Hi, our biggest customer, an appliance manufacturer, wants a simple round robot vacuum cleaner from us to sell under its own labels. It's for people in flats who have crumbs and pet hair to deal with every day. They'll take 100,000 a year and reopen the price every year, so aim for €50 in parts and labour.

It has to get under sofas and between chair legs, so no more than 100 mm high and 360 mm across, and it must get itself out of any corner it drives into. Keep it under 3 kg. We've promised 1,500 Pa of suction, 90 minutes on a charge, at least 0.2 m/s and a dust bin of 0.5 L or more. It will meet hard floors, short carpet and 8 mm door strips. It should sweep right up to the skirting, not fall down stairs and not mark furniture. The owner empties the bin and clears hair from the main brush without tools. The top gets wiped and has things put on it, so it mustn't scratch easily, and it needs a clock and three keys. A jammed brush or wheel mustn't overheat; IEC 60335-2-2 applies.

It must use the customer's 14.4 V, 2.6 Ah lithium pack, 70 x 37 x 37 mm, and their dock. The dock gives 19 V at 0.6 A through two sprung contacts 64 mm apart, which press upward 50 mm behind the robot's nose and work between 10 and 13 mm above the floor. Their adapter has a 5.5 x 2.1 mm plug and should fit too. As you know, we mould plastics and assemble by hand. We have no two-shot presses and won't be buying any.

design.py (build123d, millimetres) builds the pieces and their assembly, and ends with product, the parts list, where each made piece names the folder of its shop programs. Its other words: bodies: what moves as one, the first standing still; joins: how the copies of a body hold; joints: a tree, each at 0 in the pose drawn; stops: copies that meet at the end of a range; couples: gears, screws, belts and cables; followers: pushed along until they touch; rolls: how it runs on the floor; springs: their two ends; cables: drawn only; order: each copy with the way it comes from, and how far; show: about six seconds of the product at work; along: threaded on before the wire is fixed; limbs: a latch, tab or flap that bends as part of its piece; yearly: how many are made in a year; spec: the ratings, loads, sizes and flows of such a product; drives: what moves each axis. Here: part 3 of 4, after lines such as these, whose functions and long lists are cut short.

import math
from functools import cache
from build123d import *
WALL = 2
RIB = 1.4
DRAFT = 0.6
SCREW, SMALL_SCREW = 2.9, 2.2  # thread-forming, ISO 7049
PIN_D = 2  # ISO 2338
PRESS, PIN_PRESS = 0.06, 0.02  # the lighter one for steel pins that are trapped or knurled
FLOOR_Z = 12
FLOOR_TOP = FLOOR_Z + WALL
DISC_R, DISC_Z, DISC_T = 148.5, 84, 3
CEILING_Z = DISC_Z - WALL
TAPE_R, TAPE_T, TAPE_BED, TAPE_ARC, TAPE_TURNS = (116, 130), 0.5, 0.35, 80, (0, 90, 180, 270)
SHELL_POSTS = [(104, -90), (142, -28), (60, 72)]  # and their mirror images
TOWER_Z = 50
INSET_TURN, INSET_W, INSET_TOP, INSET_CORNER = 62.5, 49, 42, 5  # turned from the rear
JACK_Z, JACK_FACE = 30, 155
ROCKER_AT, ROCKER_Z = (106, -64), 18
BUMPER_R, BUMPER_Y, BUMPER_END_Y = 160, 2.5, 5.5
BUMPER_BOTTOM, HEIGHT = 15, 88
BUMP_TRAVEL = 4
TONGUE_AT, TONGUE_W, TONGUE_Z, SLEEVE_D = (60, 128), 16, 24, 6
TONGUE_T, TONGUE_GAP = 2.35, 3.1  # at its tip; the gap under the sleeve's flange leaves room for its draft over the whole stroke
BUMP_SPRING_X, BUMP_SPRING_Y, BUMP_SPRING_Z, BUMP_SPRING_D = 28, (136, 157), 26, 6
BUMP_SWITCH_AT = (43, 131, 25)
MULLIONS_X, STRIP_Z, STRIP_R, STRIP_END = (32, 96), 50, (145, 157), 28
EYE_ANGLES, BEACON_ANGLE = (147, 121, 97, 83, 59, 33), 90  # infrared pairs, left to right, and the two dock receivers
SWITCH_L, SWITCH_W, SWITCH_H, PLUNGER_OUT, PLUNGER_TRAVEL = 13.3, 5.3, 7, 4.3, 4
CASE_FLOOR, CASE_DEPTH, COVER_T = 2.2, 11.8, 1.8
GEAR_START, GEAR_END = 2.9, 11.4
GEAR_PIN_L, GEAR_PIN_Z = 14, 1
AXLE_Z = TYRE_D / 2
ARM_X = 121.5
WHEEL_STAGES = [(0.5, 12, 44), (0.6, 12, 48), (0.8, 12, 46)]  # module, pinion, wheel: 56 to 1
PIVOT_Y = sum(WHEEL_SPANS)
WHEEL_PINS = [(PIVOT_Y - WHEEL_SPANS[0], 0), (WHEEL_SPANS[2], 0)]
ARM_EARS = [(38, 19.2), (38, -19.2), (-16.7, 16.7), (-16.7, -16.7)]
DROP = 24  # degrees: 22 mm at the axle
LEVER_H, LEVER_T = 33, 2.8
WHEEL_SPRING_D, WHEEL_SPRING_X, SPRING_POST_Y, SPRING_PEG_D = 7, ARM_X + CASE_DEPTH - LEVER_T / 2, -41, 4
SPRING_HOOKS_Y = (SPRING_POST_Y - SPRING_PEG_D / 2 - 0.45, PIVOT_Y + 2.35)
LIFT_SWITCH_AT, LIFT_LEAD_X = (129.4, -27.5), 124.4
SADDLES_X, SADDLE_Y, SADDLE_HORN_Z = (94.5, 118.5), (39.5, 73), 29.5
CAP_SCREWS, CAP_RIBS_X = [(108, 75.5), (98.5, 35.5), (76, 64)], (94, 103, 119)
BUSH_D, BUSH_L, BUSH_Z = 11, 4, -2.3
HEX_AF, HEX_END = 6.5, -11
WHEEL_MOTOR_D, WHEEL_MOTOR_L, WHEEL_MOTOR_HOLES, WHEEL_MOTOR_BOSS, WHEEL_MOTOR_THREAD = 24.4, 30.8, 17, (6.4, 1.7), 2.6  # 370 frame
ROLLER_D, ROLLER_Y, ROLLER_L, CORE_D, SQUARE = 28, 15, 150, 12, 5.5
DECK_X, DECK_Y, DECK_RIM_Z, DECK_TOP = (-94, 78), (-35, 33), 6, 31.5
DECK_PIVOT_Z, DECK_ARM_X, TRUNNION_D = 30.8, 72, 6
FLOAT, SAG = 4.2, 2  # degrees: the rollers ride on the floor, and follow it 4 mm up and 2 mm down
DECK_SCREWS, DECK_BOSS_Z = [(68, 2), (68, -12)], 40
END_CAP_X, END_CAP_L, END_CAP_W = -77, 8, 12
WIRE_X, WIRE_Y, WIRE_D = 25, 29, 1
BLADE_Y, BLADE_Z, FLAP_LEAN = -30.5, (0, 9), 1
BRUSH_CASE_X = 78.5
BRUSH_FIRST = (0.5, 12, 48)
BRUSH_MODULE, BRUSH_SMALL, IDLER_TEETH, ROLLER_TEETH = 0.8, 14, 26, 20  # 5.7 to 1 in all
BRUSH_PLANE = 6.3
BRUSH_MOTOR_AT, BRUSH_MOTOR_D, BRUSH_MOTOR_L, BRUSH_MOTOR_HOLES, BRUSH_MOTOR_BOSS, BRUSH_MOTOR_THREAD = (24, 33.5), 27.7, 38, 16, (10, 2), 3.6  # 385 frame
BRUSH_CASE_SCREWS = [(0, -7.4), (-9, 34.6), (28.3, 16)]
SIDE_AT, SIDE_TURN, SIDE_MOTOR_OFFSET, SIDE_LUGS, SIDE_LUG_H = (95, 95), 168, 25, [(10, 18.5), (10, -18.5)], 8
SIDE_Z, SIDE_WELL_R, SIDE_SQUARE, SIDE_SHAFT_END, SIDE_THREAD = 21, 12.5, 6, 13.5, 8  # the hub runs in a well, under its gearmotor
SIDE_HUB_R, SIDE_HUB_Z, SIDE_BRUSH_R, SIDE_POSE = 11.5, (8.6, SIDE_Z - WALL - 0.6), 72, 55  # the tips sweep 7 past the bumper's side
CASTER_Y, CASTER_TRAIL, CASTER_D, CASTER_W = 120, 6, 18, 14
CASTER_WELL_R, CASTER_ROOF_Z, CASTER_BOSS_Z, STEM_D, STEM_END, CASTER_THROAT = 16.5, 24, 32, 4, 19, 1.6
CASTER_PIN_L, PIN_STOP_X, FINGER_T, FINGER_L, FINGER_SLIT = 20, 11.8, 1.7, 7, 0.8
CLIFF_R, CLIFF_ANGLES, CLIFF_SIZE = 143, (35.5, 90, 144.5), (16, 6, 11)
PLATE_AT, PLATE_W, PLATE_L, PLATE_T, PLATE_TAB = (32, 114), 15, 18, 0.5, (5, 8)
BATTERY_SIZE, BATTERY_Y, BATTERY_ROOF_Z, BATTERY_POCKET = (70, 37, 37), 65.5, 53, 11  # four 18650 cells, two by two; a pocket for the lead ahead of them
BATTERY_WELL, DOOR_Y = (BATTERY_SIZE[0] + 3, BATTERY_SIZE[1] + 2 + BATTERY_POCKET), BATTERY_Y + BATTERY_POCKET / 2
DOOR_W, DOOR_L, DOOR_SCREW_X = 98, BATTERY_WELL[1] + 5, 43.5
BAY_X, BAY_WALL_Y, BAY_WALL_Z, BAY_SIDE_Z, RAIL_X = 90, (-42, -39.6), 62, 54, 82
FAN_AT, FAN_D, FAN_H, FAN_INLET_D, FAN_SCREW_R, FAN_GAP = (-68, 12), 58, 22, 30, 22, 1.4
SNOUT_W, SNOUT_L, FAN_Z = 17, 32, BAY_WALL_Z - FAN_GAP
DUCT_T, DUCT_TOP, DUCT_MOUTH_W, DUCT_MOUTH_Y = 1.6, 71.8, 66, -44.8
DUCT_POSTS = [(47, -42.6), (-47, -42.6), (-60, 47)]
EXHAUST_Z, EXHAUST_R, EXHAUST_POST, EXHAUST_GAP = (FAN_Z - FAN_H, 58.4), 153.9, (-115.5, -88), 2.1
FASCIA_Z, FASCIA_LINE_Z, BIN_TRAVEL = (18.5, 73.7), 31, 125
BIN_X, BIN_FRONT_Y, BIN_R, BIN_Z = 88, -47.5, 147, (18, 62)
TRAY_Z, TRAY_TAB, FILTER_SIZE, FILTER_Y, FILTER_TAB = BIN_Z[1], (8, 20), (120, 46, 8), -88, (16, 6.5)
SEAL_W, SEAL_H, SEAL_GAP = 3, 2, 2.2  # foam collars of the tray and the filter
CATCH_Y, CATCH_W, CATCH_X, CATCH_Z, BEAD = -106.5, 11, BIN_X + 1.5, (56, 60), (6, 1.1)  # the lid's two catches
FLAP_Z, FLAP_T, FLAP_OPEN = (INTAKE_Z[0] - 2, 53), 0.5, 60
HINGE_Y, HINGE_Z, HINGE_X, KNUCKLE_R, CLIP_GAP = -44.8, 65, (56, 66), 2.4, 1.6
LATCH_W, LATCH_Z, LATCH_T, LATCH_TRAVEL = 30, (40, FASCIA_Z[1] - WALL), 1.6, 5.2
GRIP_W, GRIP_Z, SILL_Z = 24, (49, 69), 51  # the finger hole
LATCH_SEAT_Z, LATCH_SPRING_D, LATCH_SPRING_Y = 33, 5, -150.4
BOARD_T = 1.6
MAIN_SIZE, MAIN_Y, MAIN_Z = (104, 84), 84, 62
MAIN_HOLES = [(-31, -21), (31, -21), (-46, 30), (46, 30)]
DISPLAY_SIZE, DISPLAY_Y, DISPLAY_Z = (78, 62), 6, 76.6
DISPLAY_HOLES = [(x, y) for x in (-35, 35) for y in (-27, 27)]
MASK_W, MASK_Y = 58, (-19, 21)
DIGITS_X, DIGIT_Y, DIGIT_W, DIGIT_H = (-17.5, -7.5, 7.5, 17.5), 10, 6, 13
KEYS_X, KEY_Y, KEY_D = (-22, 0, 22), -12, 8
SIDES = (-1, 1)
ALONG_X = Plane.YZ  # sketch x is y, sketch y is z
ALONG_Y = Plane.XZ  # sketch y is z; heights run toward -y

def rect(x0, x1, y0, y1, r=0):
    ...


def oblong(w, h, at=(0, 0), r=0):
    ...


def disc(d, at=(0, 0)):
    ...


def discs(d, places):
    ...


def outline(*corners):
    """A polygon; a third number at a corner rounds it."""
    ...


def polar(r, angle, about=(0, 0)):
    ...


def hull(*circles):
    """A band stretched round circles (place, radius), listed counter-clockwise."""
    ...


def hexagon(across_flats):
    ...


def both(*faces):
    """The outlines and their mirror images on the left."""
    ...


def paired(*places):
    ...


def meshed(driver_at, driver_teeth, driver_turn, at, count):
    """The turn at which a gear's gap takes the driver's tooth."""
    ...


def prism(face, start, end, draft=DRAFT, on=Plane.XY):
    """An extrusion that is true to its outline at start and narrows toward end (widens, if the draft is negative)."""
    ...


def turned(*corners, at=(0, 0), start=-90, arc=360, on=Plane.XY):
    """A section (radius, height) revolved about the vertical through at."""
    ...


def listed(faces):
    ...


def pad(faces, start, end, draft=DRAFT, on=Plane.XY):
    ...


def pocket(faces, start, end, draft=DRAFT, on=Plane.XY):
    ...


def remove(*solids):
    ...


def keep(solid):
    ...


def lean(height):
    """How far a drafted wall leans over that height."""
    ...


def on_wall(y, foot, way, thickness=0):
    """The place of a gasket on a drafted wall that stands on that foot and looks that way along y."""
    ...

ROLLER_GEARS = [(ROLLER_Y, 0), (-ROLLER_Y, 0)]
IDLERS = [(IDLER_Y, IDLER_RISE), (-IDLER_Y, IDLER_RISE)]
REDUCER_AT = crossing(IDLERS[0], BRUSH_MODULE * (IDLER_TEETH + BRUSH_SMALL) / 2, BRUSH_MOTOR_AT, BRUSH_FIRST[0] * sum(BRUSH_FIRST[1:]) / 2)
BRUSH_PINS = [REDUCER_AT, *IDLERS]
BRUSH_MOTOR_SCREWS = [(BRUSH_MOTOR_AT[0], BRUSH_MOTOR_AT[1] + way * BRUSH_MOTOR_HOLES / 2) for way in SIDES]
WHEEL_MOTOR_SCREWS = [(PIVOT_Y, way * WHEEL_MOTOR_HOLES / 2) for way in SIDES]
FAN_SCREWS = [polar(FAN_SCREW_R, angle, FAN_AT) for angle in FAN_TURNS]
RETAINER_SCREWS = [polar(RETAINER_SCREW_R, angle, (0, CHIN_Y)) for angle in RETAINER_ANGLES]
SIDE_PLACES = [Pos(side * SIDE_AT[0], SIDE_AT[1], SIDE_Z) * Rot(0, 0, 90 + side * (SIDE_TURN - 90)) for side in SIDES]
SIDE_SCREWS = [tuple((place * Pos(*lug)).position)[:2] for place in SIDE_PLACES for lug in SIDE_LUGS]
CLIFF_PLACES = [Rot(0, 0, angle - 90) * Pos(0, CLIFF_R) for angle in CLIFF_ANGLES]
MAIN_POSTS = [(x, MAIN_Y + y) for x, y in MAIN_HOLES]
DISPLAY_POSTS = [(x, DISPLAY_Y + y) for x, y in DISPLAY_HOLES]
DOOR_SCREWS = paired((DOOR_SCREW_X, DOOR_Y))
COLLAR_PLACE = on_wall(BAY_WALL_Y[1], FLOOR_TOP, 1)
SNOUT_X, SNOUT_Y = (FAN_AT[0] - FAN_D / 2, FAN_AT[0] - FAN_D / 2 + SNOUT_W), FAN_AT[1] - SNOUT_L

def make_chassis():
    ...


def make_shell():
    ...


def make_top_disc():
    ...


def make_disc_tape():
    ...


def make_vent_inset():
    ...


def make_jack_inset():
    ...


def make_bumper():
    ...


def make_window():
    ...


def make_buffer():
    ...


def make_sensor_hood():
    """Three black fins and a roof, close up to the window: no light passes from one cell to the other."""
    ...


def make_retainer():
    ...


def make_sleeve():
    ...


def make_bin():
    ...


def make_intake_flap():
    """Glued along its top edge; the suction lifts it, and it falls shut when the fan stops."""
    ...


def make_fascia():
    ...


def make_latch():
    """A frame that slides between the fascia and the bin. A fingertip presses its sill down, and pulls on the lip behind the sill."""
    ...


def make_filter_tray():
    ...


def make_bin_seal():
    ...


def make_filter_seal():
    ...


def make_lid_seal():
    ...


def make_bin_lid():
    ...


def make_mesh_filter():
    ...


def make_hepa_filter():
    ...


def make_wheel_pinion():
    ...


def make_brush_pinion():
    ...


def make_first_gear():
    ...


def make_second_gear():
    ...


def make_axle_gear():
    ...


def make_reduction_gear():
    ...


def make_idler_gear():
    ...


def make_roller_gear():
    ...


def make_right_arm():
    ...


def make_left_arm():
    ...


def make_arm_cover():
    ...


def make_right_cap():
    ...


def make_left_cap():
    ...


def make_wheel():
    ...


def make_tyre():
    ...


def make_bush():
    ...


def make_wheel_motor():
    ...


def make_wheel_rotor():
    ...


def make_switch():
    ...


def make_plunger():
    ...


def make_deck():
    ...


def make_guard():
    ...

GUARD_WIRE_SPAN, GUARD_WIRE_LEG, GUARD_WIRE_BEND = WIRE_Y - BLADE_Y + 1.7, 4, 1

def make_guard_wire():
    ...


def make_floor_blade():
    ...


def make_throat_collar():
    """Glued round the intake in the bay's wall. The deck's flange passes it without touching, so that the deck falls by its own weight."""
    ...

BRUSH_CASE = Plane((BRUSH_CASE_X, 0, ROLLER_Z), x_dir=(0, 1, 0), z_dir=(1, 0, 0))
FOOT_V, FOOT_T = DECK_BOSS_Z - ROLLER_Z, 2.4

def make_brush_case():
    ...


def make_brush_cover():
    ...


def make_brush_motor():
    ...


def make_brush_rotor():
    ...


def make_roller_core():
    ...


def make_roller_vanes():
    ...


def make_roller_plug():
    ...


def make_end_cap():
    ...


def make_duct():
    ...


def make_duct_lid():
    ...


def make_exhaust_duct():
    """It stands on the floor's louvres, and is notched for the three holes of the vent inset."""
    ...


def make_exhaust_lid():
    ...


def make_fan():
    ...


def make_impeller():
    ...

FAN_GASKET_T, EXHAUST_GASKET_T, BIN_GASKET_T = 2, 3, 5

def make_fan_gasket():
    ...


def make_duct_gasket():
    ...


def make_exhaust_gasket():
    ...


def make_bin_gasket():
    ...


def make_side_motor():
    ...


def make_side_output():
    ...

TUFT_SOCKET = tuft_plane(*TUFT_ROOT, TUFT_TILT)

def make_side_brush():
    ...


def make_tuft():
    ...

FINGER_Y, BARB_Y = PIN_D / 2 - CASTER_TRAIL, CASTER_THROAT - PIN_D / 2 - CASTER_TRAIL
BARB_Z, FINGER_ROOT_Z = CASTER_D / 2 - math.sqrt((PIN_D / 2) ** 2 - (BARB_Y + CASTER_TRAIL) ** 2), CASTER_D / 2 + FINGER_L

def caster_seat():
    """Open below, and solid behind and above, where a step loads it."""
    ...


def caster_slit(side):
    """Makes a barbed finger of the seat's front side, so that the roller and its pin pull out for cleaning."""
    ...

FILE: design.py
@cache
def make_caster_fork():
    top, axle, cheek = CASTER_ROOF_Z, (-CASTER_TRAIL, CASTER_D / 2), CASTER_W / 2 + 0.3
    under, r, boss_r = top - 0.4 - WALL, CASTER_WELL_R - 1.2, STEM_D / 2 + 2.2
    with BuildPart() as fork:
        pad(disc(2 * r), top - 0.4, under, 0)
        pad((disc(2 * r) - disc(2 * r - 3.6)) & rect(-20, 20, -4, 20), under, FLOOR_Z - 2)
        for side in SIDES:
            shape = prism(hull((axle, 2.6), ((10, under), 1), ((-10, under), 1)), side * (cheek - 1), side * (cheek + 4), 0, ALONG_X)
            add(shape & prism(rect(side * (cheek - lean(12)), side * (cheek + 2.6), -20, 20), under + 0.5, 0))
        add(turned((0, STEM_END - 1.1), (2.4, STEM_END - 1.1), (boss_r, STEM_END - 0.1), (boss_r, top), (0, top)))
        pocket(disc(STEM_D - PRESS), top, STEM_END, 0)  # its floor stops the stem, and sets the end float
        pad(both(rect(cheek + 1, PIN_STOP_X, axle[0] - 1.7, axle[0] + 0.5)), under, BARB_Z)  # these close the seats' ends
        remove(prism(caster_seat(), -r, r, 0, ALONG_X) & prism(oblong(CASTER_PIN_L + 0.5, PIN_D + 4, (0, -CASTER_TRAIL)), axle[1] + PIN_D / 2 + 0.1, 0, -10))
        remove(*(caster_slit(side) for side in SIDES))
        pocket(rect(-PIN_STOP_X, PIN_STOP_X, FINGER_Y + FINGER_T, FINGER_Y + FINGER_T + RIB), BARB_Z - 1, FINGER_ROOT_Z)
    return fork.part


@cache
def make_caster_roller():
    r, half = CASTER_D / 2, CASTER_W / 2
    with BuildPart() as roller:
        with BuildSketch(Plane.XZ):
            with BuildLine():
                ThreePointArc((r - 1.6, -half), (r, 0), (r - 1.6, half))
                Polyline((r - 1.6, half), (1.13, half), (1.05, 0), (1.13, -half), (r - 1.6, -half))
            make_face()
        revolve(axis=Axis.Z)
        for way in SIDES:
            pocket(disc(CASTER_D - 6) - disc(5.4), way * half, way * 0.9, 1)
    return roller.part


STEM_L, STEM_HEAD = CASTER_BOSS_Z + 0.2 - STEM_END, (7, 1.4)


@cache
def make_caster_stem():
    with BuildPart() as stem:
        add(turned((0, -STEM_L), (STEM_D / 2 - 0.4, -STEM_L), (STEM_D / 2, 0.4 - STEM_L), (STEM_D / 2, 0), (STEM_HEAD[0] / 2, 0), (STEM_HEAD[0] / 2, STEM_HEAD[1] - 0.4), (STEM_HEAD[0] / 2 - 0.4, STEM_HEAD[1]), (0, STEM_HEAD[1])))
    return stem.part


@cache
def make_cliff_sensor():
    with BuildPart() as sensor:
        pad(oblong(*CLIFF_SIZE[:2]), 0, CLIFF_SIZE[2], 0)
        pocket(discs(3.2, paired((3.2, 0))), 0, 1.5, 0)
    return sensor.part


PLATE_BEND = 0.5


@cache
def make_charging_plate():
    half, (tab_w, tab_h) = PLATE_L / 2, PLATE_TAB
    outer = outline((-half, 0, PLATE_BEND + PLATE_T), (half, 0, PLATE_BEND + PLATE_T), (half, tab_h), (-half, tab_h))
    inner = outline((PLATE_T - half, PLATE_T, PLATE_BEND), (half - PLATE_T, PLATE_T, PLATE_BEND), (half - PLATE_T, tab_h), (PLATE_T - half, tab_h))
    with BuildPart() as plate:
        pad(oblong(PLATE_W, PLATE_L - 2 * (PLATE_BEND + PLATE_T) - 1, r=1), 0, PLATE_T, 0)
        pad(outer - inner, -tab_w / 2, tab_w / 2, 0, ALONG_X)
    return plate.part


@cache
def make_battery():
    length, width, height = BATTERY_SIZE
    with BuildPart() as battery:
        pad(rect(-width / 2, width / 2, 0, height, 9.2), -length / 2, length / 2, 0, ALONG_X)
    return battery.part


@cache
def make_battery_pad():
    with BuildPart() as foam:
        pad(oblong(40, 18, r=2), 0, 3, 0)
    return foam.part


@cache
def make_battery_door():
    with BuildPart() as door:
        pad(oblong(DOOR_W, DOOR_L, r=4), 0, WALL, 0)
        pad([oblong(56, RIB, (0, BATTERY_Y - DOOR_Y + way * 17)) for way in SIDES], WALL, WALL + 3.1, 0)
        pocket(discs(4.8, paired((DOOR_SCREW_X, 0))), 0, 0.6, 0)
        pocket(discs(SMALL_SCREW + 0.4, paired((DOOR_SCREW_X, 0))), 0, WALL, 0)
    return door.part


# ---------------------------------------------------------------- boards and display


def bare_board(size, holes, hole_d):
    with BuildPart() as board:
        pad(oblong(*size, r=3), 0, BOARD_T, 0)
        pocket(discs(hole_d, holes), 0, BOARD_T, 0)
    return board.part


@cache
def make_main_board():
    return bare_board(MAIN_SIZE, MAIN_HOLES, 3.2)

@cache
def make_display_board():
    return bare_board(DISPLAY_SIZE, DISPLAY_HOLES, 2.7)


@cache
def make_bumper_board():
    with BuildPart() as board:
        add(turned((STRIP_R[0], 0), (STRIP_R[1], 0), (STRIP_R[1], BOARD_T), (STRIP_R[0], BOARD_T), start=STRIP_END, arc=180 - 2 * STRIP_END))
    return board.part


def segments():
    """Middle and lie of each segment, a to g, of each digit."""
    w, h = DIGIT_W / 2, DIGIT_H / 2
    return [[((x + dx, DIGIT_Y + dy), dx != 0) for dx, dy in ((0, h), (w, h / 2), (w, -h / 2), (0, -h), (-w, -h / 2), (-w, h / 2), (0, 0))] for x in DIGITS_X]


COLON = [(0, DIGIT_Y + way * 2.5) for way in SIDES]
MASK_H = CEILING_Z + WALL - DISPLAY_Z - BOARD_T


@cache
def make_light_mask():
    with BuildPart() as mask:
        pad(rect(-MASK_W / 2, MASK_W / 2, *MASK_Y, 2), 0, MASK_H)
        pocket(rect(RIB - MASK_W / 2, MASK_W / 2 - RIB, MASK_Y[0] + RIB, MASK_Y[1] - RIB, 1), 0, MASK_H - 3)
        pocket([oblong(*((1.2, 4.2) if upright else (3.8, 1.2)), at) for digit in segments() for at, upright in digit], 0, MASK_H, 0)
        pocket(discs(1.6, COLON) + discs(KEY_D + 1, [(x, KEY_Y) for x in KEYS_X]), 0, MASK_H, 0)
    return mask.part


# ---------------------------------------------------------------- springs and standard parts

# wire, outside diameter, active coils, free length, fitted length
WHEEL_SPRING = (0.7, WHEEL_SPRING_D, 60, 54, SPRING_HOOKS_Y[1] - SPRING_HOOKS_Y[0])  # 4.5 N at the wheel: the drive's torque can't jack the body up
BUMPER_SPRING = (0.5, BUMP_SPRING_D, 14, 24, BUMP_SPRING_Y[1] - BUMP_SPRING_Y[0])
LATCH_SPRING = (0.5, LATCH_SPRING_D, 12, 24, SILL_Z - LATCH_SEAT_Z)
KEY_SPRING = (0.4, KEY_D, 4, 9, MASK_H)


def coil(wire, outer, _coils, _free, fitted):
    with BuildPart() as spring:
        pad(disc(outer) - disc(outer - 2 * wire), 0, fitted, 0)
    return spring.part


@cache
def make_wheel_spring():
    """Its hooks go over the chassis's peg and the arm's horn."""
    wire, outer, _, _, fitted = WHEEL_SPRING
    r = (outer - wire) / 2
    with BuildPart() as spring:
        pad(disc(outer) - disc(outer - 2 * wire), 1.55 * r, fitted - 1.55 * r, 0)
        pad([disc(outer - 0.1, (0, z)) - disc(outer - 2 * wire, (0, z)) for z in (r, fitted - r)], -wire / 2, wire / 2, 0, ALONG_Y)
        keep(prism(oblong(2 * outer, 2 * outer), 0, fitted, 0))
    return spring.part


@cache
def make_bumper_spring():
    return coil(*BUMPER_SPRING)


@cache
def make_latch_spring():
    return coil(*LATCH_SPRING)


@cache
def make_key_spring():
    return coil(*KEY_SPRING)


def pan_screw(d, length, head_d, head_h, point=0):
    tip = [(0.1 * d, -length), (d / 2, point - length)] if point else [(d / 2 - 0.3, -length), (d / 2, 0.3 - length)]
    with BuildPart() as screw:
        add(turned((0, -length), *tip, (d / 2, 0), (head_d / 2, 0), (head_d / 2, head_h / 2), (head_d / 3, head_h), (0, head_h)))
        pocket([oblong(d, d / 4), oblong(d / 4, d)], head_h, head_h / 3, 0)
    return screw.part


@cache
def make_screw():
    return pan_screw(SCREW, 9.5, 5.5, 2.4, 2.3)


@cache
def make_long_screw():
    return pan_screw(SCREW, 13, 5.5, 2.4, 2.3)


@cache
def make_small_screw():
    return pan_screw(SMALL_SCREW, 6.5, 4.2, 1.8, 1.8)


@cache
def make_m3_screw():
    return pan_screw(3, 4, 5.6, 2.4)


@cache
def make_side_brush_screw():
    return pan_screw(3, 8, 5.6, 2.4)


@cache
def make_fan_screw():
    return pan_screw(3, 16, 5.6, 2.4)


@cache
def make_motor_screw():
    return pan_screw(2.5, 5, 5, 2.1)


def dowel(length):
    with BuildPart() as pin:
        Cylinder(PIN_D / 2, length, align=(Align.CENTER, Align.CENTER, Align.MIN))
        chamfer(pin.edges().filter_by(GeomType.CIRCLE), 0.2)
    return pin.part


@cache
def make_gear_pin():
    return dowel(GEAR_PIN_L)


@cache
def make_caster_pin():
    return dowel(CASTER_PIN_L)


@cache
def make_rocker_switch():
    with BuildPart() as rocker:
        pad(oblong(21, 15), 0, 2, 0)
        pad(oblong(19, 12.7), 0, -11, 0)
        pad([oblong(0.8, 4.8, (x, 0)) for x in (-3.5, 3.5)], -11, -17, 0)
        pad(outline((-8.3, 2), (8.3, 2), (8.3, 5), (-8.3, 3)), -5, 5, 0, ALONG_Y)
    return rocker.part


@cache
def make_jack():
    with BuildPart() as jack:
        add(turned((0, -13), (3.25, -13), (3.25, -8), (4, -8), (4, 0), (5, 0), (5, 2), (2.85, 2), (2.85, -7), (1, -7), (1, 0.5), (0, 0.5)))
    return jack.part


@cache
def make_jack_nut():
    with BuildPart() as nut:
        pad(hexagon(13) - disc(8), 0, 4, 0)
    return nut.part


# ---------------------------------------------------------------- places

UPSIDE_DOWN = Rot(180, 0, 0)
MODULES = [Plane((side * ARM_X, 0, AXLE_Z), x_dir=(0, 1, 0), z_dir=(side, 0, 0)).location for side in SIDES]  # left, right
SECOND_TURN = meshed((0, 0), WHEEL_STAGES[2][2], 0, WHEEL_PINS[1], WHEEL_STAGES[2][1])
FIRST_TURN = meshed(WHEEL_PINS[1], WHEEL_STAGES[1][2], SECOND_TURN, WHEEL_PINS[0], WHEEL_STAGES[1][1])
PINION_TURN = meshed(WHEEL_PINS[0], WHEEL_STAGES[0][2], FIRST_TURN, (PIVOT_Y, 0), WHEEL_STAGES[0][1])
IDLER_TURNS = [meshed(ROLLER_GEARS[0], ROLLER_TEETH, 0, IDLERS[0], IDLER_TEETH)]
IDLER_TURNS.append(meshed(IDLERS[0], IDLER_TEETH, IDLER_TURNS[0], IDLERS[1], IDLER_TEETH))
ROLLER_TURNS = [0, meshed(IDLERS[1], IDLER_TEETH, IDLER_TURNS[1], ROLLER_GEARS[1], ROLLER_TEETH)]
REDUCER_TURN = meshed(IDLERS[0], IDLER_TEETH, IDLER_TURNS[0], REDUCER_AT, BRUSH_SMALL)
BRUSH_PINION_TURN = meshed(REDUCER_AT, BRUSH_FIRST[2], REDUCER_TURN, BRUSH_MOTOR_AT, BRUSH_FIRST[1])
CASE = BRUSH_CASE.location
ROLLER_PLACES = [CASE * Pos(*at, -BRUSH_CASE_X) for at in ROLLER_GEARS]
BRUSH_PLACES = [Pos(side * SIDE_AT[0], SIDE_AT[1]) * Rot(0, 0, -side * SIDE_POSE) for side in SIDES]
LIFT_PLACES = [Pos(*at, FLOOR_TOP) for at in paired(LIFT_SWITCH_AT)]
BUMP_PLACES = [Pos(side * BUMP_SWITCH_AT[0], *BUMP_SWITCH_AT[1:]) * Rot(-90, 0, 0) for side in SIDES]
JACK_PLACE = Rot(0, 0, INSET_TURN) * Pos(0, -JACK_FACE, JACK_Z) * Rot(90, 0, 0)
HOOD_PLACES = [Pos(0, BUMPER_Y, STRIP_Z + BOARD_T) * Rot(0, 0, angle - 90) for angle in (*EYE_ANGLES, BEACON_ANGLE)]
FLAP_PLACE = Pos(0, BIN_FRONT_Y - WALL, BIN_Z[1]) * Rot(-DRAFT, 0, 0) * Pos(0, 0, -BIN_Z[1]) * ALONG_Y.location
FILTER_Z = TRAY_Z + DUCT_T - FILTER_SIZE[2]
CASTER_AXLE = (0, CASTER_Y - CASTER_TRAIL, CASTER_D / 2)
COVER_FACE = CASE_DEPTH + COVER_T


if __name__ == "__main__":
    assembly = Compound(children=[
        Location() * make_chassis(),  # Chassis-1
        Location() * make_shell(),  # Upper shell-1
        Pos(0, 0, DISC_Z) * make_top_disc(),  # Top disc-1
        *[Pos(0, 0, DISC_Z - TAPE_T) * Rot(0, 0, turn) * make_disc_tape() for turn in TAPE_TURNS],  # Disc tape
        Rot(0, 0, -INSET_TURN) * make_vent_inset(),  # Vent inset-1
        Rot(0, 0, INSET_TURN) * make_jack_inset(),  # Jack inset-1
        JACK_PLACE * make_jack(),  # Charging jack-1
        JACK_PLACE * Pos(0, 0, -WALL - 4) * make_jack_nut(),  # Jack nut-1
        Pos(*ROCKER_AT, ROCKER_Z) * Rot(0, 0, 90) * UPSIDE_DOWN * make_rocker_switch(),  # Power switch-1
        *[Pos(*at, TOWER_Z - WALL) * UPSIDE_DOWN * make_screw() for at in paired(*SHELL_POSTS)],  # Shell screw

        Location() * make_bumper(),  # Bumper-1
        Location() * make_window(),  # Infrared window-1
        Location() * make_buffer(),  # Buffer-1
        Location() * make_retainer(),  # Bumper retainer-1
        Pos(0, BUMPER_Y, STRIP_Z) * make_bumper_board(),  # Bumper board-1
        *[place * make_sensor_hood() for place in HOOD_PLACES],  # Sensor hood
        *[Pos(*at, BUMPER_BOTTOM - RIB) * UPSIDE_DOWN * make_small_screw() for at in RETAINER_SCREWS],  # Retainer screw
        *[Pos(*at, TONGUE_Z) * make_sleeve() for at in paired(TONGUE_AT)],  # Tongue sleeve
        *[Pos(*at, TONGUE_Z + TONGUE_GAP + RIB) * make_long_screw() for at in paired(TONGUE_AT)],  # Sleeve screw
        *[Pos(side * BUMP_SPRING_X, BUMP_SPRING_Y[0], BUMP_SPRING_Z) * Rot(-90, 0, 0) * make_bumper_spring() for side in SIDES],  # Bumper spring
        *[place * make_switch() for place in BUMP_PLACES],  # Bumper switch
        *[place * make_plunger() for place in BUMP_PLACES],  # Bumper switch plunger

        MODULES[0] * make_left_arm(),  # Left wheel arm-1
        MODULES[1] * make_right_arm(),  # Right wheel arm-1
        *[m * make_arm_cover() for m in MODULES],  # Arm cover
        *[m * Pos(*at, COVER_FACE) * make_small_screw() for m in MODULES for at in ARM_EARS],  # Arm cover screw
        *[m * Pos(PIVOT_Y, 0) * make_wheel_motor() for m in MODULES],  # Wheel motor
        *[m * Pos(PIVOT_Y, 0) * Rot(0, 0, PINION_TURN) * make_wheel_rotor() for m in MODULES],  # Wheel motor rotor
        *[m * Pos(*at, CASE_FLOOR) * make_m3_screw() for m in MODULES for at in WHEEL_MOTOR_SCREWS],  # Wheel motor screw
        *[m * Pos(PIVOT_Y, 0) * Rot(0, 0, PINION_TURN) * make_wheel_pinion() for m in MODULES],  # Wheel pinion
        *[m * Pos(*WHEEL_PINS[0]) * Rot(0, 0, FIRST_TURN) * make_first_gear() for m in MODULES],  # First gear
        *[m * Pos(*WHEEL_PINS[1]) * Rot(0, 0, SECOND_TURN) * make_second_gear() for m in MODULES],  # Second gear
        *[m * make_axle_gear() for m in MODULES],  # Axle gear
        *[m * Pos(*at, GEAR_PIN_Z) * make_gear_pin() for m in MODULES for at in WHEEL_PINS],  # Wheel gear pin
        *[m * Pos(0, 0, BUSH_Z) * make_bush() for m in MODULES],  # Axle bush
        *[m * make_wheel() for m in MODULES],  # Wheel
        *[m * make_tyre() for m in MODULES],  # Tyre
        *[m * Pos(0, 0, HEX_END - WALL) * UPSIDE_DOWN * make_screw() for m in MODULES],  # Wheel screw
        Location() * make_left_cap(),  # Left pivot cap-1
        Location() * make_right_cap(),  # Right pivot cap-1
        *[Pos(side * x, y, AXLE_Z + WALL) * make_screw() for side in SIDES for x, y in CAP_SCREWS],  # Cap screw
        *[Pos(side * WHEEL_SPRING_X, SPRING_HOOKS_Y[1], AXLE_Z + LEVER_H) * Rot(90, 0, 0) * make_wheel_spring() for side in SIDES],  # Suspension spring
        *[place * make_switch() for place in LIFT_PLACES],  # Wheel drop switch
        *[place * make_plunger() for place in LIFT_PLACES],  # Wheel drop plunger

        Location() * make_deck(),  # Brush deck-1
        CASE * make_brush_case(),  # Brush gear case-1
        CASE * make_brush_cover(),  # Brush gear cover-1
        *[Pos(*at, DECK_BOSS_Z + FOOT_T) * make_screw() for at in DECK_SCREWS],  # Gear case screw
        *[CASE * Pos(*at, COVER_FACE) * make_small_screw() for at in BRUSH_CASE_SCREWS],  # Gear cover screw
        CASE * Pos(*BRUSH_MOTOR_AT) * make_brush_motor(),  # Brush motor-1
        CASE * Pos(*BRUSH_MOTOR_AT) * Rot(0, 0, BRUSH_PINION_TURN) * make_brush_rotor(),  # Brush motor rotor-1
        *[CASE * Pos(*at, CASE_FLOOR) * make_motor_screw() for at in BRUSH_MOTOR_SCREWS],  # Brush motor screw
        CASE * Pos(*BRUSH_MOTOR_AT) * Rot(0, 0, BRUSH_PINION_TURN) * make_brush_pinion(),  # Brush pinion-1
        CASE * Pos(*REDUCER_AT) * Rot(0, 0, REDUCER_TURN) * make_reduction_gear(),  # Reduction gear-1
        *[CASE * Pos(*at) * Rot(0, 0, turn) * make_idler_gear() for at, turn in zip(IDLERS, IDLER_TURNS)],  # Idler gear
        *[CASE * Pos(*at) * Rot(0, 0, turn) * make_roller_gear() for at, turn in zip(ROLLER_GEARS, ROLLER_TURNS)],  # Roller gear
        *[CASE * Pos(*at, GEAR_PIN_Z) * make_gear_pin() for at in BRUSH_PINS],  # Brush gear pin
        *[place * Rot(0, 0, turn) * make_roller_core() for place, turn in zip(ROLLER_PLACES, ROLLER_TURNS)],  # Roller core
        *[place * Rot(0, 0, turn) * make_roller_vanes() for place, turn in zip(ROLLER_PLACES, ROLLER_TURNS)],  # Roller vanes
        *[place * Pos(0, 0, -ROLLER_L / 2) * Rot(0, 0, turn) * make_roller_plug() for place, turn in zip(ROLLER_PLACES, ROLLER_TURNS)],  # Roller plug
        *[place * Pos(0, 0, END_CAP_X) * make_end_cap() for place in ROLLER_PLACES],  # Roller end cap
        Location() * make_guard(),  # Brush guard-1
        *[Pos(side * WIRE_X, WIRE_Y - GUARD_WIRE_SPAN, DECK_RIM_Z - 1.5) * make_guard_wire() for side in SIDES],  # Guard wire
        Pos(0, BLADE_Y + 1, 0) * ALONG_Y.location * make_floor_blade(),  # Floor blade-1

        *[place * make_side_motor() for place in SIDE_PLACES],  # Side brush gearmotor
        *[place * Pos(0, 0, SIDE_Z) * make_side_output() for place in BRUSH_PLACES],  # Side brush gearmotor shaft
        *[Pos(*at, SIDE_Z + SIDE_LUG_H + WALL) * make_screw() for at in SIDE_SCREWS],  # Gearmotor screw
        *[place * make_side_brush() for place in BRUSH_PLACES],  # Side brush
        *[place * Rot(0, 0, turn) * make_tuft() for place in BRUSH_PLACES for turn in (0, 180)],  # Bristle tuft
        *[place * Pos(0, 0, SIDE_SHAFT_END - 1.5) * UPSIDE_DOWN * make_side_brush_screw() for place in BRUSH_PLACES],  # Side brush screw
        Pos(0, CASTER_Y, 0) * make_caster_fork(),  # Caster fork-1
        Pos(0, CASTER_Y, STEM_END + STEM_L) * make_caster_stem(),  # Caster stem-1
        Pos(*CASTER_AXLE) * Rot(0, 90, 0) * make_caster_roller(),  # Caster roller-1
        Pos(*CASTER_AXLE) * Rot(0, 90, 0) * Pos(0, 0, -CASTER_PIN_L / 2) * make_caster_pin(),  # Caster pin-1
        *[place * Pos(0, 0, FLOOR_TOP) * make_cliff_sensor() for place in CLIFF_PLACES],  # Cliff sensor
        *[Pos(*at, FLOOR_Z - PLATE_T) * make_charging_plate() for at in paired(PLATE_AT)],  # Charging plate
        Pos(0, BATTERY_Y, FLOOR_TOP) * make_battery(),  # Battery-1
        Pos(0, BATTERY_Y, BATTERY_ROOF_Z - 3) * make_battery_pad(),  # Battery pad-1
        Pos(0, DOOR_Y, FLOOR_Z) * make_battery_door(),  # Battery door-1
        *[Pos(*at, FLOOR_Z + 0.6) * UPSIDE_DOWN * make_small_screw() for at in DOOR_SCREWS],  # Door screw

        Location() * make_duct(),  # Fan duct-1
        Location() * make_duct_lid(),  # Duct lid-1
        *[Pos(*at, BAY_WALL_Z + DUCT_T) * make_screw() for at in DUCT_POSTS],  # Duct screw
        Pos(*FAN_AT, FAN_Z) * make_fan(),  # Suction fan-1
        Pos(*FAN_AT, FAN_Z) * make_impeller(),  # Fan impeller-1
        *[Pos(*at, DUCT_TOP + DUCT_T) * make_fan_screw() for at in FAN_SCREWS],  # Fan screw
        Pos(*FAN_AT, BAY_WALL_Z - FAN_GASKET_T) * make_fan_gasket(),  # Fan gasket-1
        Pos(0, DUCT_MOUTH_Y, 0) * ALONG_Y.location * make_duct_gasket(),  # Duct gasket-1
        COLLAR_PLACE * make_throat_collar(),  # Throat collar-1
        on_wall(BAY_WALL_Y[0], FLOOR_TOP, -1) * make_bin_gasket(),  # Intake gasket-1
        Location() * make_exhaust_duct(),  # Exhaust duct-1
        Location() * make_exhaust_lid(),  # Exhaust lid-1
        on_wall(SNOUT_Y - EXHAUST_GAP, EXHAUST_Z[0], 1, EXHAUST_GASKET_T) * make_exhaust_gasket(),  # Exhaust gasket-1
        Pos(*EXHAUST_POST, EXHAUST_Z[0] + DUCT_T) * make_screw(),  # Exhaust screw-1

        Location() * make_bin(),  # Dust bin-1
        FLAP_PLACE * make_intake_flap(),  # Intake flap-1
        Location() * make_fascia(),  # Bin fascia-1
        Location() * make_latch(),  # Bin latch-1
        Pos(0, LATCH_SPRING_Y, LATCH_SEAT_Z) * make_latch_spring(),  # Latch spring-1
        Location() * make_filter_tray(),  # Filter tray-1
        Pos(0, 0, TRAY_Z - SEAL_H) * make_bin_seal(),  # Bin seal-1
        Pos(0, FILTER_Y, FILTER_Z - 0.6) * make_mesh_filter(),  # Primary filter-1
        Pos(0, FILTER_Y, FILTER_Z) * make_hepa_filter(),  # HEPA filter-1
        Pos(0, FILTER_Y, FILTER_Z + 1) * make_filter_seal(),  # Filter seal-1
        Pos(0, 0, TRAY_Z + DUCT_T) * make_lid_seal(),  # Lid seal-1
        Location() * make_bin_lid(),  # Bin lid-1
        *[Pos(side * (HINGE_X[1] - GEAR_PIN_L / 2), HINGE_Y, HINGE_Z) * Rot(0, side * 90, 0) * make_gear_pin() for side in SIDES],  # Hinge pin

        Pos(0, MAIN_Y, MAIN_Z) * make_main_board(),  # Main board-1
        *[Pos(*at, MAIN_Z + BOARD_T) * make_screw() for at in MAIN_POSTS],  # Board screw
        Pos(0, DISPLAY_Y, DISPLAY_Z) * make_display_board(),  # Display board-1
        *[Pos(*at, DISPLAY_Z) * UPSIDE_DOWN * make_small_screw() for at in DISPLAY_POSTS],  # Display screw
        Pos(0, 0, DISPLAY_Z + BOARD_T) * make_light_mask(),  # Light mask-1
        *[Pos(x, KEY_Y, DISPLAY_Z + BOARD_T) * make_key_spring() for x in KEYS_X],  # Touch key spring
    ])


# ---------------------------------------------------------------- the product

BLUE, BLACK, GREY, SMOKED, NATURAL = "#5f84a4 paint", "black plastic", "dark grey plastic", "#39424c plastic", "white plastic"
POM = "acetal (POM)"
UP, DOWN, FORE, AFT, RIGHT, LEFT = (0, 0, 1), (0, 0, -1), (0, 1, 0), (0, -1, 0), (1, 0, 0), (-1, 0, 0)
HANDS = ("left", "right")
ARMS, CAPS = ("Left wheel arm-1", "Right wheel arm-1"), ("Left pivot cap-1", "Right pivot cap-1")


def made(material, finish, *names, **more):
    return {name: {"folder": name.lower().replace(" ", "_"), "material": material, "finish": finish, **more} for name in names}


def bought(what, *names, **more):
    return {name: {"bought": what, **more} for name in names}


def tapped(d, pitch, places, mouth, floor):
    return [{"male": False, "d": d, "pitch": pitch, "from": [*at, mouth], "to": [*at, floor]} for at in places]


def copies(name, count, group=0):
    return [f"{name}-{group * count + k + 1}" for k in range(count)]


def put(names, way, travel=30):
    return {"put": listed(names), "from": way, "travel": travel}


def group(name, first, *steps):
    return {"group": name, "steps": [{"put": listed(first)}, *steps]}


def hinge(name, on, at, axis, **more):
    return {"name": name, "type": "hinge", "on": on, "moves": name, "at": at, "axis": axis, **more}


def slide(name, on, at, axis, travel, **more):
    return {"name": name, "type": "slide", "on": on, "moves": name, "at": at, "axis": axis, "range": [-travel, 0], **more}


def geared(follows, drive, driver_teeth, count, *between):
    return {"follows": follows, "drive": drive, "ratio": -driver_teeth / count, "between": between}


def spot(place, *at):
    return tuple((place * Pos(*at)).position)


WHEEL_MOTOR = "DC motor RS-370 12 V 4 W 4200 rpm, with Hall encoder and suppression capacitors"
BRUSH_MOTOR = "DC motor RS-385 14.4 V 12 W 7000 rpm, with suppression capacitors"
SIDE_MOTOR = "DC gear motor 12 V 1.5 W 150 rpm, 40:1, with suppression capacitors"
FAN = "brushless DC motor with centrifugal fan 14.4 V 15 W 1500 Pa, PWM input and speed output"
MICROSWITCH = "detector switch 30 V 0.1 A, 4 mm stroke, with leads"

pieces = {
    **made("ABS", BLUE, "Upper shell", "Bumper", "Bin fascia"),
    **made("ABS", BLACK, "Chassis", "Vent inset", "Jack inset", "Left wheel arm", "Right wheel arm", "Left pivot cap", "Right pivot cap", "Wheel"),
    **made("ABS", BLACK, "Brush deck", "Throat collar", "Battery door", "Light mask", "Sensor hood", "Roller core"),
    **made("ABS", GREY, "Bumper retainer", "Brush guard", "Filter tray"),
    **made("ABS", SMOKED, "Dust bin", "Bin lid", "Fan duct", "Duct lid", "Exhaust duct", "Exhaust lid"),
    **made("PC", "#15151c plastic", "Infrared window"),
    **made("TPE", "black rubber", "Buffer", "Tyre"),
    **made("TPE", "grey rubber", "Roller vanes"),
    # All teeth, pins and journals in the three closed gear cases are greased with PAO-PTFE grease for plastics, 1 g a case
    **made(POM, NATURAL, "Wheel pinion", "Second gear", "Brush pinion", "Idler gear", "Tongue sleeve", "Roller plug"),
    **made(POM, BLACK, "Arm cover", "Brush gear case", "Brush gear cover", "Caster fork", "Bin latch"),
    **made("PA6", NATURAL, "First gear", "Axle gear", "Reduction gear", "Roller gear", "Roller end cap", "Caster roller"),
    **made("PA6", BLACK, "Side brush"),
    **made("foam", "black foam", "Fan gasket", "Duct gasket", "Exhaust gasket", "Intake gasket", "Bin seal", "Filter seal", "Lid seal", "Battery pad", "Disc tape"),
    **made("rubber", "black rubber", "Floor blade", "Intake flap"),
    **made("stainless steel 304", "stainless steel", "Guard wire", "Bumper spring", "Latch spring", "Touch key spring"),
    **made("spring steel", "zinc steel", "Suspension spring"),
    **made("cold-heading steel C10C", "zinc steel", "Caster stem"),
    **made("brass C260", "nickel", "Charging plate"),
    **made("FR4", "green", "Main board", "Display board", "Bumper board"),
    # The ink holds no metal, so that the touch keys work through it; it is translucent over the clock and the keys
    **bought("toughened glass disc 297 x 3, printed behind in non-conductive brushed silver ink", "Top disc", material="glass", finish="#cfcfd6 paint", grams=518),
    **bought("TAPPING 2.9x9.5", "Shell screw", "Wheel screw", "Cap screw", "Gear case screw", "Gearmotor screw", "Duct screw", "Exhaust screw", "Board screw"),
    **bought("TAPPING 2.2x6.5", "Retainer screw", "Arm cover screw", "Gear cover screw", "Door screw", "Display screw"),
    **bought("TAPPING 2.9x13", "Sleeve screw"),
    # The machine screws have a dry nylon patch and take 0.2 N m; no liquid thread locker, which cracks ABS
    **bought("ISO7045 M3x4", "Wheel motor screw"),
    **bought("ISO7045 M3x8", "Side brush screw"),
    **bought("ISO7045 M3x16", "Fan screw"),
    **bought("ISO7045 M2.5x5", "Brush motor screw"),
    **bought("ISO2338 2x14", "Wheel gear pin", "Brush gear pin"),
    **bought("knurled steel pin 2 x 14", "Hinge pin", finish="steel", grams=0.35),
    **bought("ISO2338 2x20", "Caster pin"),
    **bought("tuft of 0.2 nylon bristles 2.5 x 70", "Bristle tuft", material="PA6", finish=BLACK, grams=0.2, flexible=True),
    **bought("SWITCH rocker", "Power switch"),
    **bought("JACK 5.5x2.1", "Charging jack"),
    **bought("ISO4035 M8x1", "Jack nut"),
    **bought("sintered bronze bush 8 x 11 x 4", "Axle bush", material="sintered bronze", finish="bronze", grams=1.2),
    **bought(WHEEL_MOTOR, "Wheel motor", finish="zinc steel", grams=44, threads=tapped(3, 0.5, [(0, way * WHEEL_MOTOR_HOLES / 2) for way in SIDES], 0, -WHEEL_MOTOR_THREAD)),
    **bought(WHEEL_MOTOR, "Wheel motor rotor", finish="steel", grams=20),
    **bought(BRUSH_MOTOR, "Brush motor", finish="zinc steel", grams=56, threads=tapped(2.5, 0.45, [(0, way * BRUSH_MOTOR_HOLES / 2) for way in SIDES], 0, -BRUSH_MOTOR_THREAD)),
    **bought(BRUSH_MOTOR, "Brush motor rotor", finish="steel", grams=28),
    **bought(SIDE_MOTOR, "Side brush gearmotor", finish="#d8b13c plastic", grams=58),
    **bought(SIDE_MOTOR, "Side brush gearmotor shaft", finish=NATURAL, grams=4, threads=tapped(3, 0.5, [(0, 0)], SIDE_SHAFT_END - SIDE_Z, SIDE_SHAFT_END - SIDE_Z + SIDE_THREAD)),
    **bought(FAN, "Suction fan", finish=BLACK, grams=47, threads=tapped(3, 0.5, [(x - FAN_AT[0], y - FAN_AT[1]) for x, y in FAN_SCREWS], 0, -4.5)),
    **bought(FAN, "Fan impeller", finish=BLACK, grams=18),
    **bought(MICROSWITCH, "Bumper switch", "Wheel drop switch", finish=BLACK, grams=1),
    **bought(MICROSWITCH, "Bumper switch plunger", "Wheel drop plunger", finish="red plastic", grams=0.1),
    **bought("infrared reflex sensor 3.3 V with leads", "Cliff sensor", finish=BLACK, grams=2),
    **bought("lithium-ion battery pack 4S 18650 14.4 V 2.6 Ah, with protection and thermistor", "Battery", finish="#2f6fb5 plastic", grams=200),
    **bought("PET filter mesh 120 x 46", "Primary filter", finish="light grey fabric", grams=2),
    **bought("pleated HEPA filter 120 x 46 x 8, with pull tabs", "HEPA filter", finish="white paper", grams=14),
}

bodies = {
    "frame": ["Chassis-1"],
    "bumper": ["Bumper-1", "Infrared window-1", "Buffer-1", "Bumper retainer-1", "Bumper board-1", *copies("Sensor hood", 7), *copies("Retainer screw", 4)],
    "deck": ["Brush deck-1", "Brush gear case-1", "Brush gear cover-1", "Brush motor-1", "Brush guard-1", "Floor blade-1", *copies("Guard wire", 2), *copies("Roller end cap", 2),
             *copies("Gear case screw", 2), *copies("Gear cover screw", 3), *copies("Brush motor screw", 2), *copies("Brush gear pin", 3)],
    **{name: [f"{piece}-{n}" for piece in ("Roller gear", "Roller core", "Roller vanes", "Roller plug")] for n, name in enumerate(("front roller", "rear roller"), 1)},
    "front idler": ["Idler gear-1"],
    "rear idler": ["Idler gear-2"],
    "reduction gear": ["Reduction gear-1"],
    "brush rotor": ["Brush motor rotor-1", "Brush pinion-1"],
    "fan": ["Fan impeller-1"],
    "caster swivel": ["Caster fork-1", "Caster stem-1", "Caster pin-1"],
    "caster roller": ["Caster roller-1"],
    "bin": ["Dust bin-1", "Bin fascia-1", "Latch spring-1", "Filter tray-1", "Bin seal-1", "Primary filter-1", "HEPA filter-1", "Filter seal-1", "Lid seal-1", *copies("Hinge pin", 2)],
    "intake flap": ["Intake flap-1"],
    "bin latch": ["Bin latch-1"],
    "bin lid": ["Bin lid-1"],
}
CATCHES_OPEN = {f"{hand} lid catch": 5 for hand in HANDS}

joints = [
    slide("bumper", "frame", (0, TONGUE_AT[1], TONGUE_Z + TONGUE_GAP / 2), FORE, BUMP_TRAVEL),  # a hit on one side also turns it a little
    hinge("deck", "frame", (0, PIVOT_Y, DECK_PIVOT_Z), LEFT, range=[-SAG, FLOAT], holds_by="load", lifted=True),
    *(hinge(name, "deck", spot(CASE, *at, 0), LEFT) for name, at in zip(("front roller", "rear roller"), ROLLER_GEARS)),
    *(hinge(name, "deck", spot(CASE, *at, BRUSH_PLANE), LEFT) for name, at in zip(("reduction gear", "front idler", "rear idler", "brush rotor"), [*BRUSH_PINS, BRUSH_MOTOR_AT])),
    hinge("fan", "frame", (*FAN_AT, FAN_Z - FAN_H + 6), UP),
    hinge("caster swivel", "frame", (0, CASTER_Y, CASTER_ROOF_Z + 4), UP),
    hinge("caster roller", "caster swivel", CASTER_AXLE, LEFT),
    slide("bin", "frame", (0, FILTER_Y, BIN_Z[0]), AFT, BIN_TRAVEL, range=[0, BIN_TRAVEL], comes_out=True, after={"bin latch": -LATCH_TRAVEL}),
    slide("bin latch", "bin", (0, LATCH_SPRING_Y, sum(LATCH_Z) / 2), UP, LATCH_TRAVEL),
    hinge("intake flap", "bin", spot(FLAP_PLACE, 0, FLAP_Z[1], 0), LEFT, range=[0, FLAP_OPEN], holds_by="load", flexes="Intake flap-1"),
    hinge("bin lid", "bin", (0, HINGE_Y, HINGE_Z), LEFT, range=[0, 90], holds_by="hand", after={"bin latch": -LATCH_TRAVEL, "bin": BIN_TRAVEL, **CATCHES_OPEN}),
]
limbs = [
    {"name": name, "of": "Bin lid-1", "box": [(side * (CATCH_X + 0.5) - 2.5, CATCH_Y - CATCH_W, CATCH_Z[0] - 1), (side * (CATCH_X + 0.5) + 2.5, CATCH_Y + CATCH_W, DUCT_TOP - 0.2)],
     "at": (side * (CATCH_X - 0.6), CATCH_Y, DUCT_TOP - 0.2), "axis": (0, -side, 0), "range": [0, angle]}
    for side, (name, angle) in zip(SIDES, CATCHES_OPEN.items())
]
couples = [
    geared("front idler", "front roller", ROLLER_TEETH, IDLER_TEETH, "Idler gear-1", "Roller gear-1"),
    geared("rear idler", "front idler", IDLER_TEETH, IDLER_TEETH, "Idler gear-2", "Idler gear-1"),
    geared("rear roller", "rear idler", IDLER_TEETH, ROLLER_TEETH, "Roller gear-2", "Idler gear-2"),
    geared("reduction gear", "front idler", IDLER_TEETH, BRUSH_SMALL, "Reduction gear-1", "Idler gear-1"),
    geared("brush rotor", "reduction gear", BRUSH_FIRST[2], BRUSH_FIRST[1], "Brush pinion-1", "Reduction gear-1"),
]
drives = [
    {"joint": "front roller", "by": ["Brush motor-1", "Brush motor rotor-1"], "rated": 0.06, "peak": 0.2, "speed": 7200},  # both rollers, 1,200 rpm
    {"joint": "fan", "by": ["Suction fan-1", "Fan impeller-1"], "rated": 0.007, "peak": 0.012, "speed": 90000},
]
stops = [
    {"joint": "bumper", "at": 0, "between": ["Bumper-1", "Tongue sleeve-1"]},
    {"joint": "bumper", "at": -BUMP_TRAVEL, "between": ["Bumper-1", "Tongue sleeve-1"]},
    {"joint": "deck", "at": -SAG, "between": ["Brush deck-1", "Chassis-1"]},
    {"joint": "deck", "at": FLOAT, "between": ["Brush deck-1", "Fan duct-1"]},
    {"joint": "bin latch", "at": 0, "between": ["Bin latch-1", "Bin fascia-1"]},
    {"joint": "bin latch", "at": -LATCH_TRAVEL, "between": ["Bin latch-1", "Bin fascia-1"]},
    {"joint": "bin lid", "at": 90, "between": ["Bin lid-1", "Dust bin-1"]},
]
springs = [{"copy": "Latch spring-1", "from": ["bin", (0, LATCH_SPRING_Y, LATCH_SEAT_Z)], "to": ["bin latch", (0, LATCH_SPRING_Y, SILL_Z)]}]
joins = [
    *([tape, other, "glue"] for tape in copies("Disc tape", 4) for other in ("Upper shell-1", "Top disc-1")),
    ["Power switch-1", "Chassis-1", "snap"],
    ["Infrared window-1", "Bumper-1", "glue"],
    ["Buffer-1", "Bumper-1", "glue"],
    ["Bumper board-1", "Bumper-1", "glue"],
    *([hood, "Bumper board-1", "glue"] for hood in copies("Sensor hood", 7)),
    ["Brush pinion-1", "Brush motor rotor-1", "press"],
    *([pin, "Brush gear case-1", "press"] for pin in copies("Brush gear pin", 3)),  # the cover carries and traps their far ends
    ["Brush guard-1", "Brush deck-1", "snap"],  # about 20 N at one edge pulls it off, to clean the rollers
    ["Floor blade-1", "Brush guard-1", "glue"],
    ["Caster stem-1", "Caster fork-1", "press"],
    ["Caster pin-1", "Caster fork-1", "snap"],
    *([part, "Chassis-1", "glue"] for part in (*copies("Cliff sensor", 3), "Throat collar-1")),  # hot melt, which peels off for service
    *([foam, "Chassis-1", "glue"] for foam in ("Battery pad-1", "Intake gasket-1")),
    *([foam, "Fan duct-1", "glue"] for foam in ("Fan gasket-1", "Duct gasket-1")),
    ["Duct lid-1", "Fan duct-1", "weld"],
    ["Exhaust lid-1", "Exhaust duct-1", "weld"],
    ["Exhaust gasket-1", "Exhaust duct-1", "glue"],
    ["Bin fascia-1", "Dust bin-1", "weld"],
    ["Intake flap-1", "Dust bin-1", "glue"],
    *([foam, "Filter tray-1", "glue"] for foam in ("Bin seal-1", "Lid seal-1")),
    ["Filter tray-1", "Dust bin-1", "rests"],  # its foam collar also grips the bin's wall
    ["Primary filter-1", "Filter tray-1", "glue"],
    ["Filter seal-1", "HEPA filter-1", "glue"],
    ["HEPA filter-1", "Primary filter-1", "rests"],  # its foam collar also grips the tray's well
    *([spring, "Display board-1", "solder"] for spring in copies("Touch key spring", 3)),
]
followers, wheel_steps, roller_steps, brush_steps = [], [], [], []

for k, (hand, side, module) in enumerate(zip(HANDS, SIDES, MODULES)):
    one = lambda name, n=k + 1: f"{name}-{n}"
    arm, wheel, outward, inward = f"{hand} arm", f"{hand} wheel", (side, 0, 0), (-side, 0, 0)
    train = [wheel, f"{hand} second gear", f"{hand} first gear", f"{hand} rotor"]
    gears = [one(name) for name in ("Axle gear", "Second gear", "First gear", "Wheel pinion")]
    bodies |= {
        arm: [ARMS[k], one("Arm cover"), one("Wheel motor"), one("Axle bush"), *copies("Arm cover screw", 4, k), *copies("Wheel motor screw", 2, k), *copies("Wheel gear pin", 2, k)],
        wheel: [gears[0], one("Wheel"), one("Tyre"), one("Wheel screw")],
        train[1]: [gears[1]],
        train[2]: [gears[2]],
        train[3]: [one("Wheel motor rotor"), gears[3]],
        f"{hand} side brush": [one("Side brush gearmotor shaft"), one("Side brush"), one("Side brush screw"), *copies("Bristle tuft", 2, k)],
        f"{hand} drop switch": [one("Wheel drop plunger")],
        f"{hand} bumper switch": [one("Bumper switch plunger")],
    }
    joints += [
        hinge(arm, "frame", (side * sum(SADDLES_X) / 2, PIVOT_Y, AXLE_Z), RIGHT, range=[0, DROP], lifted=True),
        *(hinge(name, arm, spot(module, *at, GEAR_START), LEFT) for name, at in zip(train, [(0, 0), *WHEEL_PINS[::-1], (PIVOT_Y, 0)])),
        hinge(f"{hand} side brush", "frame", (side * SIDE_AT[0], SIDE_AT[1], SIDE_Z + 2), (0, 0, side)),
        slide(f"{hand} drop switch", "frame", spot(LIFT_PLACES[k], 0, 0, SWITCH_H), UP, PLUNGER_TRAVEL),
        slide(f"{hand} bumper switch", "frame", spot(BUMP_PLACES[k], 0, 0, SWITCH_H), FORE, PLUNGER_TRAVEL),
    ]
    couples += [geared(train[i + 1], train[i], large, small, gears[i + 1], gears[i]) for i, (_, small, large) in enumerate(WHEEL_STAGES[::-1])]
    drives += [
        {"joint": wheel, "by": [one("Wheel motor"), one("Wheel motor rotor")], "rated": 0.15, "peak": 0.45, "speed": 450},  # 75 rpm, 0.27 m/s
        {"joint": f"{hand} side brush", "by": [one("Side brush gearmotor"), one("Side brush gearmotor shaft")], "rated": 0.03, "peak": 0.08, "speed": 900},
    ]
    stops += [{"joint": arm, "at": 0, "between": [ARMS[k], "Upper shell-1"]}, {"joint": arm, "at": DROP, "between": [ARMS[k], "Chassis-1"]}]
    followers += [
        {"joint": f"{hand} drop switch", "between": [one("Wheel drop plunger"), ARMS[k]], "toward": 1},
        {"joint": f"{hand} bumper switch", "between": [one("Bumper switch plunger"), "Bumper-1"], "toward": 1},
    ]
    springs += [
        {"copy": one("Suspension spring"), **{end: [body, (side * WHEEL_SPRING_X, y, AXLE_Z + LEVER_H)] for end, body, y in zip(("from", "to"), ("frame", arm), SPRING_HOOKS_Y)}},
        {"copy": one("Bumper spring"), **{end: [body, (side * BUMP_SPRING_X, y, BUMP_SPRING_Z)] for end, body, y in zip(("from", "to"), ("frame", "bumper"), BUMP_SPRING_Y)}},
    ]
    joins += [
        *([part, ARMS[k], "press"] for part in (one("Axle bush"), *copies("Wheel gear pin", 2, k))),  # the cover carries and traps the pins' far ends
        [gears[3], one("Wheel motor rotor"), "press"],
        [one("Tyre"), one("Wheel"), "overmould"],
        *([one(name), "Chassis-1", "glue"] for name in ("Wheel drop switch", "Bumper switch")),  # hot melt; the pocket takes the load
        [one("Charging plate"), "Chassis-1", "press"],  # its tabs are then bent over inside
        [one("Roller vanes"), one("Roller core"), "overmould"],
        [one("Roller plug"), one("Roller core"), "press"],
        [one("Guard wire"), "Brush guard-1", "glue"],
        [one("Hinge pin"), "Dust bin-1", "press"],
        *([tuft, one("Side brush"), "glue"] for tuft in copies("Bristle tuft", 2, k)),
    ]
    wheel_steps += [
        group(f"{hand} tyre", one("Wheel"), put(one("Tyre"), outward)),  # the tyre is moulded on, not slid on
        group(
            f"{hand} module", ARMS[k],
            put(one("Axle bush"), inward),
            put(copies("Wheel gear pin", 2, k), outward),
            put([one("Wheel motor"), one("Wheel motor rotor")], inward, 50),
            put(copies("Wheel motor screw", 2, k), outward),
            *(put(gears[i], outward, 40) for i in (3, 2, 0, 1)),
            put(one("Arm cover"), outward),
            put(copies("Arm cover screw", 4, k), outward),
            put(f"@{hand} tyre", inward),
            put(one("Wheel screw"), inward),
        ),
        put([one("Wheel drop switch"), one("Wheel drop plunger")], UP, 70),
        put(f"@{hand} module", UP, 90),
        put(CAPS[k], UP, 50),
        put(copies("Cap screw", 3, k), UP, 50),
        put(one("Suspension spring"), UP),
    ]
    roller_steps += [
        group(f"roller {k + 1}", one("Roller core"), put(one("Roller vanes"), LEFT, 160), put(one("Roller plug"), LEFT), put(one("Roller end cap"), LEFT)),  # the vanes are moulded on, not slid on
        {"put": [f"@roller {k + 1}"], "path": [(-6, 0, 0), (0, 0, -40)]},
    ]
    sockets = [Plane(BRUSH_PLACES[k] * Rot(0, 0, turn) * TUFT_SOCKET.location) for turn in (0, 180)]
    brush_steps += [
        group(f"{hand} brush", one("Side brush"), *(put(tuft, tuple(socket.z_dir), 15) for tuft, socket in zip(copies("Bristle tuft", 2, k), sockets))),
        put(f"@{hand} brush", DOWN),
    ]

order = [
    {"put": ["Chassis-1"]},
    put(copies("Cliff sensor", 3), UP, 70),
    put([*copies("Charging plate", 2), "Power switch-1"], DOWN, 40),
    put("Battery pad-1", DOWN, 50),
    put("Intake gasket-1", UP, 60),
    put("Caster fork-1", DOWN),
    put("Caster stem-1", UP, 60),
    group("caster wheel", "Caster roller-1", put("Caster pin-1", RIGHT)),
    put("@caster wheel", DOWN),
    *(put([f"Side brush gearmotor-{n}", f"Side brush gearmotor shaft-{n}"], UP, 70) for n in (1, 2)),
    put(copies("Gearmotor screw", 4), UP, 60),
    group(
        "brush drive", "Brush gear case-1",
        put(copies("Brush gear pin", 3), RIGHT),
        put(["Brush motor-1", "Brush motor rotor-1"], LEFT, 50),
        put(copies("Brush motor screw", 2), RIGHT),
        *(put(gear, RIGHT, 40) for gear in ("Brush pinion-1", "Reduction gear-1", "Idler gear-1", "Idler gear-2", "Roller gear-1", "Roller gear-2")),
        put("Brush gear cover-1", RIGHT),
        put(copies("Gear cover screw", 3), RIGHT),
    ),
    group("deck", "Brush deck-1", put("@brush drive", RIGHT, 60), put(copies("Gear case screw", 2), UP)),
    put("@deck", UP, 80),
    put("Throat collar-1", UP, 60),
    *wheel_steps,
    group("fan", "Fan duct-1", put("Duct lid-1", UP), put("Fan gasket-1", DOWN), put(["Suction fan-1", "Fan impeller-1"], DOWN), put(copies("Fan screw", 3), UP), put("Duct gasket-1", AFT)),
    put("@fan", UP, 50),
    put(copies("Duct screw", 3), UP),
    group("exhaust", "Exhaust duct-1", put("Exhaust lid-1", UP), put("Exhaust gasket-1", FORE)),
    put("@exhaust", UP, 70),
    put("Exhaust screw-1", UP, 50),
    *(put([f"Bumper switch-{n}", f"Bumper switch plunger-{n}"], UP, 60) for n in (1, 2)),
    put(copies("Bumper spring", 2), UP, 60),
    group("sensors", "Bumper board-1", put(copies("Sensor hood", 7), UP)),
    group("bumper", "Bumper-1", put(["Infrared window-1", "Buffer-1"], FORE, 150), put("@sensors", AFT, 150), put("Bumper retainer-1", DOWN), put(copies("Retainer screw", 4), DOWN)),
    put("@bumper", FORE, 160),
    put(copies("Tongue sleeve", 2), UP, 70),
    put(copies("Sleeve screw", 2), UP, 70),
    put("Main board-1", UP),
    put(copies("Board screw", 4), UP),
    group("jack", "Jack inset-1", put("Charging jack-1", polar(1, INSET_TURN - 90) + (0,)), put("Jack nut-1", polar(1, INSET_TURN + 90) + (0,))),
    put("@jack", UP, 70),
    put("Vent inset-1", UP, 70),
    group("fascia", "Bin fascia-1", {"put": ["Bin latch-1"], "path": [(0, 0, -LATCH_TRAVEL), (0, 60, 0)]}, put("Latch spring-1", FORE, 60)),
    group("filter", "HEPA filter-1", put("Filter seal-1", DOWN)),
    group("tray", "Filter tray-1", put("Bin seal-1", DOWN), put(["Lid seal-1", "Primary filter-1"], UP), put("@filter", UP)),
    group("bin", "Dust bin-1", {"put": ["Intake flap-1"], "path": [(0, -10, 0), (0, 0, 50)]}, put("@fascia", AFT, 60), put("@tray", UP), put("Bin lid-1", UP), put("Hinge pin-1", LEFT, 40), put("Hinge pin-2", RIGHT, 40)),
    put("@bin", AFT, 130),
    group("display", "Display board-1", put(copies("Touch key spring", 3), UP)),
    group("shell", "Upper shell-1", put("@display", DOWN, 70), put(copies("Display screw", 4), DOWN, 70), put(["Light mask-1", *copies("Disc tape", 4)], UP), put("Top disc-1", UP)),
    put("@shell", UP, 90),
    put(copies("Shell screw", 6), DOWN, 60),
    put("Battery-1", DOWN, 60),
    put("Battery door-1", DOWN),
    put(copies("Door screw", 2), DOWN),
    *roller_steps,
